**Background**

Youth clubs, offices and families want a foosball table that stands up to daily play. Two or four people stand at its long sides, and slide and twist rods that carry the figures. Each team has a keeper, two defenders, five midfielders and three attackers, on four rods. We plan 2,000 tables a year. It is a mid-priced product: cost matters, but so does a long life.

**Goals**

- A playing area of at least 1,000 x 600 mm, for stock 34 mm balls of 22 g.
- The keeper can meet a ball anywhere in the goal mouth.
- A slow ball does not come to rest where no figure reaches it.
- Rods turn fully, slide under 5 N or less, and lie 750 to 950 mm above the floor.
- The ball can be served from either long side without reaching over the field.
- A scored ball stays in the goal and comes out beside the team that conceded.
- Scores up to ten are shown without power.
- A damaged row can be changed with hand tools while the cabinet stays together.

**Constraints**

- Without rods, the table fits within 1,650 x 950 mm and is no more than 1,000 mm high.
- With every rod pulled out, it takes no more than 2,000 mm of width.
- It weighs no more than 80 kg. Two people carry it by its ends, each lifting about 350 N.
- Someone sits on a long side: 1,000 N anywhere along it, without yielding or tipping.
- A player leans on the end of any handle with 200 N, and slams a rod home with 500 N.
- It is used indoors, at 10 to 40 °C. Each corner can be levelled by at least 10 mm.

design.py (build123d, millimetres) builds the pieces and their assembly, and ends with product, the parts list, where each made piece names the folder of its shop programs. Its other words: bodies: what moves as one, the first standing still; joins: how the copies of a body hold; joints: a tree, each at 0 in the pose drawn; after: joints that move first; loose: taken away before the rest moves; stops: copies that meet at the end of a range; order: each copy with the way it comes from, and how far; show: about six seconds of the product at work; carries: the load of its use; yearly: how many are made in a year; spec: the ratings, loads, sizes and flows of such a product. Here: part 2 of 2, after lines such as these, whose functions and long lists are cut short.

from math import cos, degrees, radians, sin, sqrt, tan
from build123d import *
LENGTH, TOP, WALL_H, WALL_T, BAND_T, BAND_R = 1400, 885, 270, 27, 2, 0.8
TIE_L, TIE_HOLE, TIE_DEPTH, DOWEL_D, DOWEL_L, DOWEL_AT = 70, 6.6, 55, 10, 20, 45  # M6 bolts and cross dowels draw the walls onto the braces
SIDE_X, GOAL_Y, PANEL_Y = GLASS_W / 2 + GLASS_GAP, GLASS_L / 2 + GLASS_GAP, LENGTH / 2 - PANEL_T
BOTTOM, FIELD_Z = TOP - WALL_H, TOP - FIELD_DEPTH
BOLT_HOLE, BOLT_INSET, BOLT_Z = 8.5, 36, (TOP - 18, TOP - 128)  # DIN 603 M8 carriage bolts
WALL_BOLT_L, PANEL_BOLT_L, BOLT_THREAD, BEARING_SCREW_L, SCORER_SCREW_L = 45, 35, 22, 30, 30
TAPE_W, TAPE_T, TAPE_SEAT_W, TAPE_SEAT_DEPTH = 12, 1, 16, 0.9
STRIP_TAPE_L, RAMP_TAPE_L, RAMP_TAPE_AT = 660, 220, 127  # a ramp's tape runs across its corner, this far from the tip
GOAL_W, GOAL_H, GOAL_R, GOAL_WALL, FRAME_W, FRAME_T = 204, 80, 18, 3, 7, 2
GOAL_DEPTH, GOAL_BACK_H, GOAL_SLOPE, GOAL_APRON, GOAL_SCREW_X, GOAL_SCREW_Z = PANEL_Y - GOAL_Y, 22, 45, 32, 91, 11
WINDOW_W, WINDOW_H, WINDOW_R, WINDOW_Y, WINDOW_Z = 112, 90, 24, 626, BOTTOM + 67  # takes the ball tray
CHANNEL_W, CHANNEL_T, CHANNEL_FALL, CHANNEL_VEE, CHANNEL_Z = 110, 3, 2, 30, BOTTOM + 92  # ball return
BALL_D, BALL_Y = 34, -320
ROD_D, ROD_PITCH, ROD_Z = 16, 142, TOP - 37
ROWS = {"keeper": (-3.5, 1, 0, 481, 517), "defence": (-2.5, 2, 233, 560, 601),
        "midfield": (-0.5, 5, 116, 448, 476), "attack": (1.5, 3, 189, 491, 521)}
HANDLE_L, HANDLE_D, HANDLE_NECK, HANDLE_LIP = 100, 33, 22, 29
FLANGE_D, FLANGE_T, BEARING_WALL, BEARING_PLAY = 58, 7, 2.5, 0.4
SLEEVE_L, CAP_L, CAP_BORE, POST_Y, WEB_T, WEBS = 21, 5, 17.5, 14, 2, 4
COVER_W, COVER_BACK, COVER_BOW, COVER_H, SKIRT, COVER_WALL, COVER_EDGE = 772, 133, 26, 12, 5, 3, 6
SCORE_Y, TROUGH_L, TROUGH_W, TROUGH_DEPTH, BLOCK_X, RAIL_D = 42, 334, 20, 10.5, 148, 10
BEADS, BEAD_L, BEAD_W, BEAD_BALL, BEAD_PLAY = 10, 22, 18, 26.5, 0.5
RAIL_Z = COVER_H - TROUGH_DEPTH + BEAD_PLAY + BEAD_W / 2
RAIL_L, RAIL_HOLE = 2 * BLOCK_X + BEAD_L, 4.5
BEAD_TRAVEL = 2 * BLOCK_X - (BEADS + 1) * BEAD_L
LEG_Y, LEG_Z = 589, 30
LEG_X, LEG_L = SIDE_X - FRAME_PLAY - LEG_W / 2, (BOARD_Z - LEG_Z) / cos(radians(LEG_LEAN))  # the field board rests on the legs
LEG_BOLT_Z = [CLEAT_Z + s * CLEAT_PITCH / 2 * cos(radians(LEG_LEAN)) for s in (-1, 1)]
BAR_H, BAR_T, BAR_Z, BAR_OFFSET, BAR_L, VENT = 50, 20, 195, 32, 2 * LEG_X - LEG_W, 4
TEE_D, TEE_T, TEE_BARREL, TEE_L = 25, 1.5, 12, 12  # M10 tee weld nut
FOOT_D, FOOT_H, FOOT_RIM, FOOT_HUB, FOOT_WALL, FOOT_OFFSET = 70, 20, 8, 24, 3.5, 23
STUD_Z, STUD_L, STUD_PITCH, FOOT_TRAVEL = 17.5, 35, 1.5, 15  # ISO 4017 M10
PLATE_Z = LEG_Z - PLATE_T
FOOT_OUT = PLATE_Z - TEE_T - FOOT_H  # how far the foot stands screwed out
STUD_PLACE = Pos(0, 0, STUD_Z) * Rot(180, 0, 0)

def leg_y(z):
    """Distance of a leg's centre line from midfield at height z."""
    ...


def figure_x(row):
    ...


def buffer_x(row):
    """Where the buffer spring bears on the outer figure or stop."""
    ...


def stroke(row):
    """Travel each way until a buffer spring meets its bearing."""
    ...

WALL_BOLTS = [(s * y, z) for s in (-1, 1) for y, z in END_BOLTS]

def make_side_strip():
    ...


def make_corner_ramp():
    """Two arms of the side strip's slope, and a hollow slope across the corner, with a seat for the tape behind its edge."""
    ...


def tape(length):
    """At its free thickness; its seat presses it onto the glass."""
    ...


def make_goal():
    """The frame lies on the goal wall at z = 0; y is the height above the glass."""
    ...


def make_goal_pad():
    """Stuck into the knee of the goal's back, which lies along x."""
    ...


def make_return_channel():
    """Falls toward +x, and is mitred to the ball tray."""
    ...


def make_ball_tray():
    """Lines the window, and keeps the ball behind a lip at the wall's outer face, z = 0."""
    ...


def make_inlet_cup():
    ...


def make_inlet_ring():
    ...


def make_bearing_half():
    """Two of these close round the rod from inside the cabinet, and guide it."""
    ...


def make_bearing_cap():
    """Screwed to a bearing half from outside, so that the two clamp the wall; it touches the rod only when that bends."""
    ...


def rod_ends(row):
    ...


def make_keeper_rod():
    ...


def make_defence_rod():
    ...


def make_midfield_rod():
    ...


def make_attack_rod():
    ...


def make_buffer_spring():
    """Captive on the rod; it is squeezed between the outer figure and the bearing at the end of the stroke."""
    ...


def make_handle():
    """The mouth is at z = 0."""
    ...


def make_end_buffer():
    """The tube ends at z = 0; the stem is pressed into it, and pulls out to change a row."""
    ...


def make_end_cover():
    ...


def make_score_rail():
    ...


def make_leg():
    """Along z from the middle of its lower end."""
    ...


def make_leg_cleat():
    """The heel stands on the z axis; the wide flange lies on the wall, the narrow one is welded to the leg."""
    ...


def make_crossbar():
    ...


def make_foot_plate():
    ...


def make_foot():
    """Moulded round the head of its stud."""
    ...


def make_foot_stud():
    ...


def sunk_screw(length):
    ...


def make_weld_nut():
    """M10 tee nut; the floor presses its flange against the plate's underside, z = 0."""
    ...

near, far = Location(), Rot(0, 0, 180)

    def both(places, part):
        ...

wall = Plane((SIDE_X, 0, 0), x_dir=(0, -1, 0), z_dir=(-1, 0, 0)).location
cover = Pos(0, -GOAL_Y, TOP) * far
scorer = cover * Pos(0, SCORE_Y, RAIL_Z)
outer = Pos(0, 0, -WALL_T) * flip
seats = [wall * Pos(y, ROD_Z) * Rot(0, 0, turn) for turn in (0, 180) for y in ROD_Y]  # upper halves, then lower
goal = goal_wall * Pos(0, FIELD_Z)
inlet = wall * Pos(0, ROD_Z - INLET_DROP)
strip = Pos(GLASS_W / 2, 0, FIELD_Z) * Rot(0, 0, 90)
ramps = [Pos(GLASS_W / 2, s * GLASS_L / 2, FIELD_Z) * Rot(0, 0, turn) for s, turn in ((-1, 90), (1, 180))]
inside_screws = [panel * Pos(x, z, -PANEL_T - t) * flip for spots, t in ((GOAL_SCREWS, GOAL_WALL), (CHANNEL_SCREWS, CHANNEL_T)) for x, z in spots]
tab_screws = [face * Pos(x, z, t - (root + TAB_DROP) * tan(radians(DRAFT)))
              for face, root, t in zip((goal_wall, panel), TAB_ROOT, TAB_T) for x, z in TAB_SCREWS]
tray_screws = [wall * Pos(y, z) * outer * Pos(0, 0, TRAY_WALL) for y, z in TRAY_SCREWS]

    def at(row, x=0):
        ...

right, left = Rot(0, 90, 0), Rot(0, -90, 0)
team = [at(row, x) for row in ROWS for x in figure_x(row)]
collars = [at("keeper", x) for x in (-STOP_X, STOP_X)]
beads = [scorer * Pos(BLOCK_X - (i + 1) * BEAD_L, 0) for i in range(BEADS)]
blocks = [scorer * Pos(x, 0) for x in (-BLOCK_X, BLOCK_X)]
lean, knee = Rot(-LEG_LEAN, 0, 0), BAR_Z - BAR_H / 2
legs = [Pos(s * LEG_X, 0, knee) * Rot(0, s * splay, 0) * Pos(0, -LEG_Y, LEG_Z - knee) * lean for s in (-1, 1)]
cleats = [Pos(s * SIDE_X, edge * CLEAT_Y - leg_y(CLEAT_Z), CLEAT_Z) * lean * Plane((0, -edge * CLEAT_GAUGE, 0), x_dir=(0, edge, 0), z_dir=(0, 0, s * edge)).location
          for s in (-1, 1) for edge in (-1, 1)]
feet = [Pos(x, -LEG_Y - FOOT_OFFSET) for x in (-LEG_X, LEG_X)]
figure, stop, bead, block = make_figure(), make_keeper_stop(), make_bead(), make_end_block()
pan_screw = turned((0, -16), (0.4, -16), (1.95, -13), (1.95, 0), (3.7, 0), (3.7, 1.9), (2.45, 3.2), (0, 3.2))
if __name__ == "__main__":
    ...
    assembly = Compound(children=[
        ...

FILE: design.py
        *both([strip], make_side_strip()),  # Side strip
        *both([strip * Pos(0, TAPE_SEAT_W / 2)], tape(STRIP_TAPE_L)),  # Strip tape
        *both(ramps, make_corner_ramp()),  # Corner ramp

        *both([ramp * Rot(0, 0, -45) * Pos(0, RAMP_TAPE_AT) for ramp in ramps], tape(RAMP_TAPE_L)),  # Ramp tape
        *both([goal], make_goal()),  # Goal
        *both([goal * Pos(0, GOAL_BACK_H - GOAL_WALL * tan(radians(GOAL_SLOPE / 2)), GOAL_WALL - GOAL_DEPTH)], make_goal_pad()),  # Goal pad
        *both([Pos(0, CHANNEL_W / 2 - PANEL_Y, CHANNEL_Z) * Rot(0, CHANNEL_FALL, 0)], make_return_channel()),  # Return channel
        *both([wall * Pos(WINDOW_Y, WINDOW_Z) * outer], make_ball_tray()),  # Ball tray
        *both(inside_screws + tab_screws + tray_screws, pan_screw),  # Pan screw
        *both([inlet * outer], make_inlet_cup()),  # Inlet cup
        *both([inlet], make_inlet_ring()),  # Inlet ring
        *both(seats, make_bearing_half()),  # Bearing half
        *both([seat * outer for seat in seats], make_bearing_cap()),  # Bearing cap
        *both([seat * outer * Pos(0, POST_Y, FLANGE_T) for seat in seats], sunk_screw(BEARING_SCREW_L)),  # Bearing screw
        *both([at("keeper")], make_keeper_rod()),  # Keeper rod
        *both([at("defence")], make_defence_rod()),  # Defence rod
        *both([at("midfield")], make_midfield_rod()),  # Midfield rod
        *both([at("attack")], make_attack_rod()),  # Attack rod
        *[place * figure for place in team],  # Blue figure
        *[far * place * figure for place in team],  # Red figure
        *[place * stop for place in collars],  # Blue stop
        *[far * place * stop for place in collars],  # Red stop
        *both([at(row, s * buffer_x(row)) * way for row in ROWS for s, way in ((-1, left), (1, right))], make_buffer_spring()),  # Buffer spring
        *both([at(row, ROWS[row][4]) * right for row in ROWS], make_handle()),  # Handle
        *both([at(row, rod_ends(row)[0]) * left for row in ROWS], make_end_buffer()),  # End buffer
        *both([cover], make_end_cover()),  # End cover
        *both([scorer], make_score_rail()),  # Score rail
        *[place * bead for place in beads],  # Blue bead
        *[far * place * bead for place in beads],  # Red bead
        *[place * block for place in blocks],  # Red block
        *[far * place * block for place in blocks],  # Blue block
        *both([place * Pos(0, 0, BEAD_W / 2) for place in blocks], sunk_screw(SCORER_SCREW_L)),  # Scorer screw
        *both(legs, make_leg()),  # Leg
        *both(cleats, make_leg_cleat()),  # Leg cleat
        *both([Pos(0, -leg_y(BAR_Z), BAR_Z) * lean * Pos(0, -BAR_OFFSET)], make_crossbar()),  # Crossbar
        *both([place * Pos(0, FOOT_OFFSET, PLATE_Z) for place in feet], make_foot_plate()),  # Foot plate
        *both([place * Pos(0, 0, PLATE_Z) for place in feet], make_weld_nut()),  # Weld nut
        *both(feet, make_foot()),  # Foot
        *both([place * STUD_PLACE for place in feet], make_foot_stud()),  # Foot stud
        Pos(0, BALL_Y, FIELD_Z + BALL_D / 2) * Sphere(BALL_D / 2),  # Ball-1
    ])


def made(folder, material, finish):
    return {"folder": folder, "material": material, "finish": finish}


def share(name, count, half):
    """The copies of a piece in the near (0) or far (1) half."""
    return [f"{name}-{half * count + i + 1}" for i in range(count)]


def put(copies, way, travel):
    return {"put": copies, "from": list(way), "travel": travel}


def reach(copies, way, travel, rise):
    """Brought in from above or below, then along way to its place."""
    return {"put": copies, "path": [[v * travel for v in way], [0, 0, rise]]}


def lay(copies, *moves):
    """Carried clear of the glass, then pressed straight down on its tape."""
    return {"put": [f"@{copy}" for copy in copies], "path": [[0, 0, 3], *moves]}


BLACK, WHITE, RED, BLUE = "#26252c plastic", "#ecebf0 plastic", "#c8282d plastic", "#1d2f9c plastic"
STEEL, GREY, BEECH = "mild steel S235", "#7b7d80 paint", "#e2c6a2 plastic"
ROD_STEEL = "steel C45"  # cold-drawn tube
ABOVE, BELOW, RIGHT = (0, 0, 1), (0, 0, -1), (1, 0, 0)

bodies, joints, stops = {"cabinet": ["Side wall-1"], "ball": ["Ball-1"]}, [], []
joins = [["Glass-1", "Field board-1", "glue"]]  # on a thin bed of silicone, which is not drawn
joins += [[copy, "Field board-1", "glue"] for copy in ("Goal wall-1", "Goal wall-2", "Brace-1", "Brace-2")]
groups, finishing = [], []

for half, (team, rival) in enumerate((("Blue", "Red"), ("Red", "Blue"))):
    n, s = half + 1, 1 - 2 * half
    side, end = (s, 0, 0), (0, -s, 0)
    inward, midfield = (-s, 0, 0), (0, s, 0)

    # Side wall with its bands, ball inlet and tray; it is bolted on dry
    long_bands, short_bands, pans = share("Long band", 2, half), share("Short band", 2, half), share("Pan screw", 13, half)
    joins += [[f"Side wall-{n}", copy, "glue"] for copy in long_bands + short_bands]
    joins += [[f"Inlet cup-{n}", copy, "glue"] for copy in (f"Side wall-{n}", f"Inlet ring-{n}")]  # so that the scoop stays upright
    joins += [[f"Goal pad-{n}", f"Goal-{n}", "glue"]]
    groups += [{"group": f"side {n}", "steps": [
                   {"put": [f"Side wall-{n}"]}, put(long_bands[:1], ABOVE, 10), put(long_bands[1:], BELOW, 10),
                   put(short_bands[:1], end, 10), put(short_bands[1:], midfield, 10),
                   put([f"Inlet cup-{n}", f"Ball tray-{n}"], side, 40), put([f"Inlet ring-{n}"], inward, 10), put(pans[11:], side, 30)]},
               {"group": f"brace {n}", "steps": [{"put": [f"Brace-{n}"]}, put(share("Cross dowel", 2, half), end, 30)]}]

    # Side strip and corner ramps, each stuck to the glass by its tape alone
    for slope, foam in [(f"Side strip-{n}", f"Strip tape-{n}"), *zip(share("Corner ramp", 2, half), share("Ramp tape", 2, half))]:
        joins += [[foam, copy, "glue"] for copy in (slope, "Glass-1")]
        groups.append({"group": slope, "steps": [{"put": [slope]}, put([foam], BELOW, 10)]})

    # Rods; a positive slide pulls the handle out
    figures, halves, caps = share(f"{team} figure", 11, 0), share("Bearing half", 16, half), share("Bearing cap", 16, half)
    for k, (row, (station, count, *_)) in enumerate(ROWS.items()):
        name, tube = f"{team.lower()} {row}", f"{row.title()} rod-{n}"
        moulded = [figures.pop(0) for _ in range(count)] + share(f"{team} stop", 2, 0) * (row == "keeper")
        springs = share("Buffer spring", 2, 4 * half + k)
        handle, buffer = (share(piece, 4, half)[k] for piece in ("Handle", "End buffer"))
        bodies[name] = [tube, *moulded, *springs, handle, buffer]  # the springs ride loose on the tube
        joins += [[copy, tube, "overmould"] for copy in moulded] + [[copy, tube, "press"] for copy in (handle, buffer)]
        joints.append({"name": name, "type": "turn-slide", "on": "cabinet", "moves": name, "axis": side,
                       "at": [0, s * station * ROD_PITCH, ROD_Z], "range": {"slide": [-stroke(row), stroke(row)]}, "holds_by": "hand"})
        stops += [{"joint": f"{name}.slide", "at": -stroke(row), "between": [springs[0], share("Bearing half", 16, 1 - half)[int(3.5 + station)]]},
                  {"joint": f"{name}.slide", "at": stroke(row), "between": [springs[1], halves[int(3.5 - station)]]}]
        # Figures and stops are moulded in place, not slid on
        groups.append({"group": name, "steps": [{"put": [tube]}, put(moulded, side, 900), put(springs[:1], inward, 500),
                                                put(springs[1:], side, 600), put([handle], side, HANDLE_L)]})

    # Leg frame, MIG welded, with projection-welded nuts for its levelling feet
    (left, right), bar, cleats = share("Leg", 2, half), f"Crossbar-{n}", share("Leg cleat", 4, half)
    joins += [[left, bar, "weld"], [right, bar, "weld"]]
    for k, tube in enumerate((left, right)):
        plate, nut, foot, stud = (share(piece, 2, half)[k] for piece in ("Foot plate", "Weld nut", "Foot", "Foot stud"))
        bodies[foot] = [foot, stud]
        joins += [[nut, plate, "weld"], [foot, stud, "overmould"], *([copy, tube, "weld"] for copy in [plate, *cleats[2 * k:2 * k + 2]])]
        # The range is that of levelling: screwing out lifts the corner, and some turns further the foot comes off its thread
        joints.append({"name": foot, "type": "screw", "on": "cabinet", "moves": foot, "axis": BELOW, "pitch": STUD_PITCH,
                       "at": [s * (2 * k - 1) * LEG_X, -s * (LEG_Y + FOOT_OFFSET), 0],
                       "range": [360 * (out - FOOT_OUT) / STUD_PITCH for out in (0, FOOT_TRAVEL)]})
        groups += [{"group": plate, "steps": [{"put": [plate]}, put([nut], BELOW, 20)]},
                   {"group": foot, "steps": [{"put": [stud]}, put([foot], BELOW, 20)]}]  # moulded in place
    groups.append({"group": f"legs {n}", "steps": [
        {"put": [bar]}, put([left], inward, 10), put([right], side, 10), put(cleats[::2], end, 20), put(cleats[1::2], midfield, 20),
        put([f"@{copy}" for copy in share("Foot plate", 2, half)], BELOW, 20), put([f"@{copy}" for copy in share("Foot", 2, half)], BELOW, 50)]})

    # Cover and scorer; each bead moves once those ahead of it have
    beads, blocks = share(f"{team} bead", BEADS, 0), share(f"{rival} block", 2, 0)
    for k, copy in enumerate(beads):
        bodies[copy] = [copy]
        joints.append({"name": copy, "type": "slide", "on": "cabinet", "moves": copy, "axis": side, "range": [0, BEAD_TRAVEL],
                       "at": [0, -s * (GOAL_Y + SCORE_Y), TOP + RAIL_Z], "after": {ahead: BEAD_TRAVEL for ahead in beads[k + 1:]}})
    groups += [{"group": f"scorer {n}", "steps": [{"put": [f"Score rail-{n}"]}, put(blocks[1:], inward, 30),
                                                  *(put([copy], side, RAIL_L) for copy in beads), put(blocks[:1], side, 30)]},
               {"group": f"cover {n}", "steps": [{"put": [f"End cover-{n}"]}, put([f"@scorer {n}"], ABOVE, 20),
                                                 put(share("Scorer screw", 2, half), ABOVE, 40)]}]

    # What follows once the cabinet is shut round the rods
    washers, nuts = share("Washer", 16, half), share("Nut", 16, half)
    in_brackets = [k for k, (_, z) in enumerate(WALL_BOLTS) if z in BOLT_Z]
    in_legs = [k for k, (_, z) in enumerate(WALL_BOLTS) if z in LEG_BOLT_Z]
    groups.append({"group": f"end {n}", "steps": [
        {"put": [f"End panel-{n}"]}, put(share("Bracket", 2, half), midfield, 10),
        put(share("Panel bolt", 4, half), end, 50), put(washers[-4:], midfield, 30), put(nuts[-4:], midfield, 30),
        put([f"Return channel-{n}"], midfield, 10), put(pans[2:5], midfield, 120)]})
    groups.append({"group": f"goal {n}", "steps": [{"put": [f"Goal wall-{n}"]}, put([f"Goal-{n}"], BELOW, 100), put([f"Goal pad-{n}"], BELOW, 120)]})
    finishing.append([
        [put(share("Tie bolt", 2, half), side, 80)], [put([f"@legs {n}"], BELOW, 200)],
        [put(share("Wall bolt", 12, half), side, 50),
         *(reach([copies[k] for k in picks], inward, 50, rise) for picks, rise in ((in_brackets, 200), (in_legs, -200)) for copies in (washers, nuts))],
        [reach(pans[:2], midfield, 140, 150), put([f"@cover {n}"], ABOVE, 40), reach(pans[5:8], midfield, 20, 60), put(pans[8:11], end, 40)],
        [{"put": halves[8:], "path": [[-25 * s, 0, 0], [0, 0, -12], [0, 40, 0], [0, 0, 120]]}, reach(halves[:8], inward, 25, 80),
         reach(caps[:8], side, 10, 40), reach(caps[8:], side, 10, -40), put(share("Bearing screw", 16, half), side, 40)],
        [put(share("End buffer", 4, half), inward, 40)]])  # they are too wide for the walls' holes, and would hide the screws

order = [
    *groups, {"put": ["@side 2"]}, put(["Field board-1"], RIGHT, 20), put(["@brace 1", "@brace 2", "@goal 1", "@goal 2"], RIGHT, 20),
    reach(["@end 1", "@end 2"], RIGHT, 20, -300),
    put(["Glass-1"], RIGHT, 720), lay(["Corner ramp-3"], (20, -20, 0), (0, 0, 150)), lay(["Corner ramp-4"], (20, 20, 0), (0, 0, 150)),
    lay(["Side strip-2"], (20, 0, 0), (0, 0, 150)), put([f"@{team} {row}" for team in ("blue", "red") for row in ROWS], RIGHT, 400),
    lay(["Corner ramp-1", "Corner ramp-2"], (300, 0, 0)), lay(["Side strip-1"], (50, 0, 0)), put(["@side 1"], RIGHT, 400),
    *(step for near_steps, far_steps in zip(*finishing) for step in near_steps + far_steps), put(["Ball-1"], ABOVE, 150)]

LANE = {"red attack.slide": 60, "blue midfield.slide": -50, "red midfield.slide": -50, "blue attack.slide": -60, "red keeper.slide": 60}

product = {
    "name": "Foosball table",
    "yearly": 2000,
    "pieces": {
        # The boards are faced with laminate, beech-look outside and white toward the field
        "Side wall": made("side_wall", "plywood", "beech"),
        "Long band": made("long_band", "ABS", BEECH),
        "Short band": made("short_band", "ABS", BEECH),
        "End panel": made("end_panel", "plywood", "beech"),
        "Goal wall": made("goal_wall", "plywood", WHITE),
        "Field board": made("field_board", "MDF", "MDF"),
        "Brace": made("brace", "beech", "beech"),
        "Bracket": made("bracket", "steel DC01", "zinc steel"),
        "Side strip": made("side_strip", "ABS", WHITE),
        "Corner ramp": made("corner_ramp", "ABS", WHITE),
        "Goal": made("goal", "ABS", "black plastic"),
        "Goal pad": made("goal_pad", "foam", "black foam"),
        "Return channel": made("return_channel", "PVC", BLACK),
        "Ball tray": made("ball_tray", "ABS", BLACK),
        "Inlet cup": made("inlet_cup", "ABS", BLACK),
        "Inlet ring": made("inlet_ring", "ABS", BLACK),
        "Bearing half": made("bearing_half", "PA6", BLACK),
        "Bearing cap": made("bearing_cap", "PA6", BLACK),
        **{f"{row.title()} rod": made(f"{row}_rod", ROD_STEEL, "chrome") for row in ROWS},
        # Figures and stops are of rigid impact polyurethane, about 75 Shore D; the handles are of a soft grade, 95 Shore A, and the end buffers of a softer one, 70 Shore A
        "Blue figure": made("figure", "TPU", BLUE),
        "Red figure": made("figure", "TPU", RED),
        "Blue stop": made("keeper_stop", "TPU", BLUE),
        "Red stop": made("keeper_stop", "TPU", RED),
        "Buffer spring": made("buffer_spring", "stainless steel 304", "stainless steel"),  # spring-hard wire
        "Handle": made("handle", "TPU", BLACK),
        "End buffer": made("end_buffer", "TPU", BLACK),
        "End cover": made("end_cover", "ABS", "#35353f plastic"),
        "Score rail": made("score_rail", STEEL, "blackened steel"),
        "Blue bead": made("bead", "ABS", BLUE),
        "Red bead": made("bead", "ABS", RED),
        "Blue block": made("end_block", "ABS", BLUE),
        "Red block": made("end_block", "ABS", RED),
        "Leg": made("leg", STEEL, GREY),
        "Leg cleat": made("leg_cleat", STEEL, GREY),
        "Crossbar": made("crossbar", STEEL, GREY),
        "Foot plate": made("foot_plate", STEEL, GREY),
        "Foot": made("foot", "PP", "black plastic"),
        "Glass": {"bought": "tempered glass 1145 x 700 x 5, printed green", "material": "glass", "finish": "#6db584 paint", "grams": 10000},
        **{name: {"bought": f"double-sided acrylic foam tape {TAPE_W} x {TAPE_T}, {length} long", "material": "foam", "finish": "white foam", "grams": grams}
           for name, length, grams in (("Strip tape", STRIP_TAPE_L, 6), ("Ramp tape", RAMP_TAPE_L, 2))},
        "Ball": {"bought": "table football ball 34 mm", "material": "HDPE", "finish": "white plastic", "grams": 22},
        **{name: {"bought": f"DIN 603 carriage bolt M8 x {length}", "material": "steel", "finish": "chrome", "grams": 22,
                  "threads": [{"male": True, "d": 8, "pitch": 1.25, "from": [0, 0, BOLT_THREAD - length], "to": [0, 0, -length]}]}
           for name, length in (("Wall bolt", WALL_BOLT_L), ("Panel bolt", PANEL_BOLT_L))},
        "Tie bolt": {"bought": f"furniture connector bolt M6 x {TIE_L}", "material": "steel", "finish": "zinc steel", "grams": 18,
                     "threads": [{"male": True, "d": 6, "pitch": 1, "from": [0, 0, -TIE_L / 2], "to": [0, 0, -TIE_L]}]},
        "Cross dowel": {"bought": f"cross dowel M6, {DOWEL_D} x {DOWEL_L}", "material": "steel", "finish": "zinc steel", "grams": 10,
                        "threads": [{"male": False, "d": 6, "pitch": 1, "from": [-DOWEL_D / 2, 0, 0], "to": [DOWEL_D / 2, 0, 0]}]},
        "Weld nut": {"bought": "tee weld nut M10", "material": STEEL, "finish": GREY, "grams": 10,
                     "threads": [{"male": False, "d": 10, "pitch": STUD_PITCH, "from": [0, 0, -TEE_T], "to": [0, 0, TEE_L]}]},
        "Washer": {"bought": "ISO7089 M8"},
        "Nut": {"bought": "ISO7040 M8"},
        "Foot stud": {"bought": f"ISO4017 M10x{STUD_L}"},
        "Pan screw": {"bought": "TAPPING 3.9x16", "finish": "blackened steel"},
        "Bearing screw": {"bought": f"WOOD 3.5x{BEARING_SCREW_L}", "finish": "blackened steel"},
        "Scorer screw": {"bought": f"WOOD 3.5x{SCORER_SCREW_L}"},
    },
    "bodies": bodies,
    "joins": joins,
    "joints": joints + [{"name": "ball", "type": "slide", "on": "cabinet", "moves": "ball", "axis": [0, 1, 0], "loose": True,
                         "at": [0, BALL_Y, FIELD_Z + BALL_D / 2], "range": [0, GOAL_Y - BALL_Y], "after": LANE}],
    "stops": stops,
    "order": order,
    "show": [{"move": {**LANE, "blue defence.slide": figure_x("defence")[0]}, "seconds": 1.5},
             {"move": {"blue defence.turn": -45}, "seconds": 0.6},
             {"move": {"blue defence.turn": 10}, "seconds": 0.2},
             {"move": {"blue defence.turn": 70, "ball": GOAL_Y - BALL_Y}, "seconds": 0.9, "steady": True},
             {"move": {"blue defence.turn": 0, "Blue bead-10": BEAD_TRAVEL}, "seconds": 1},
             {"move": {"blue midfield.turn": 360, "red attack.slide": -90, "blue defence.slide": 160}, "seconds": 2}],
    "carries": [{"on": ["Side wall-1"], "newtons": 1000}],
    "spec": {"grams": 68000, "size": [1500, None, 900],
             # A player leans on a handle; one end of the table is lifted by the cover's nose; a rod is slammed home
             "loads": [{"on": "Handle-2", "newtons": 200, "way": BELOW},
                       {"on": "End cover-1", "newtons": 350, "way": ABOVE, "at": [0, -GOAL_Y - COVER_BACK - COVER_BOW + COVER_WALL, TOP - SKIRT]},
                       {"on": "Bearing half-2", "newtons": 500, "way": RIGHT}]},
}
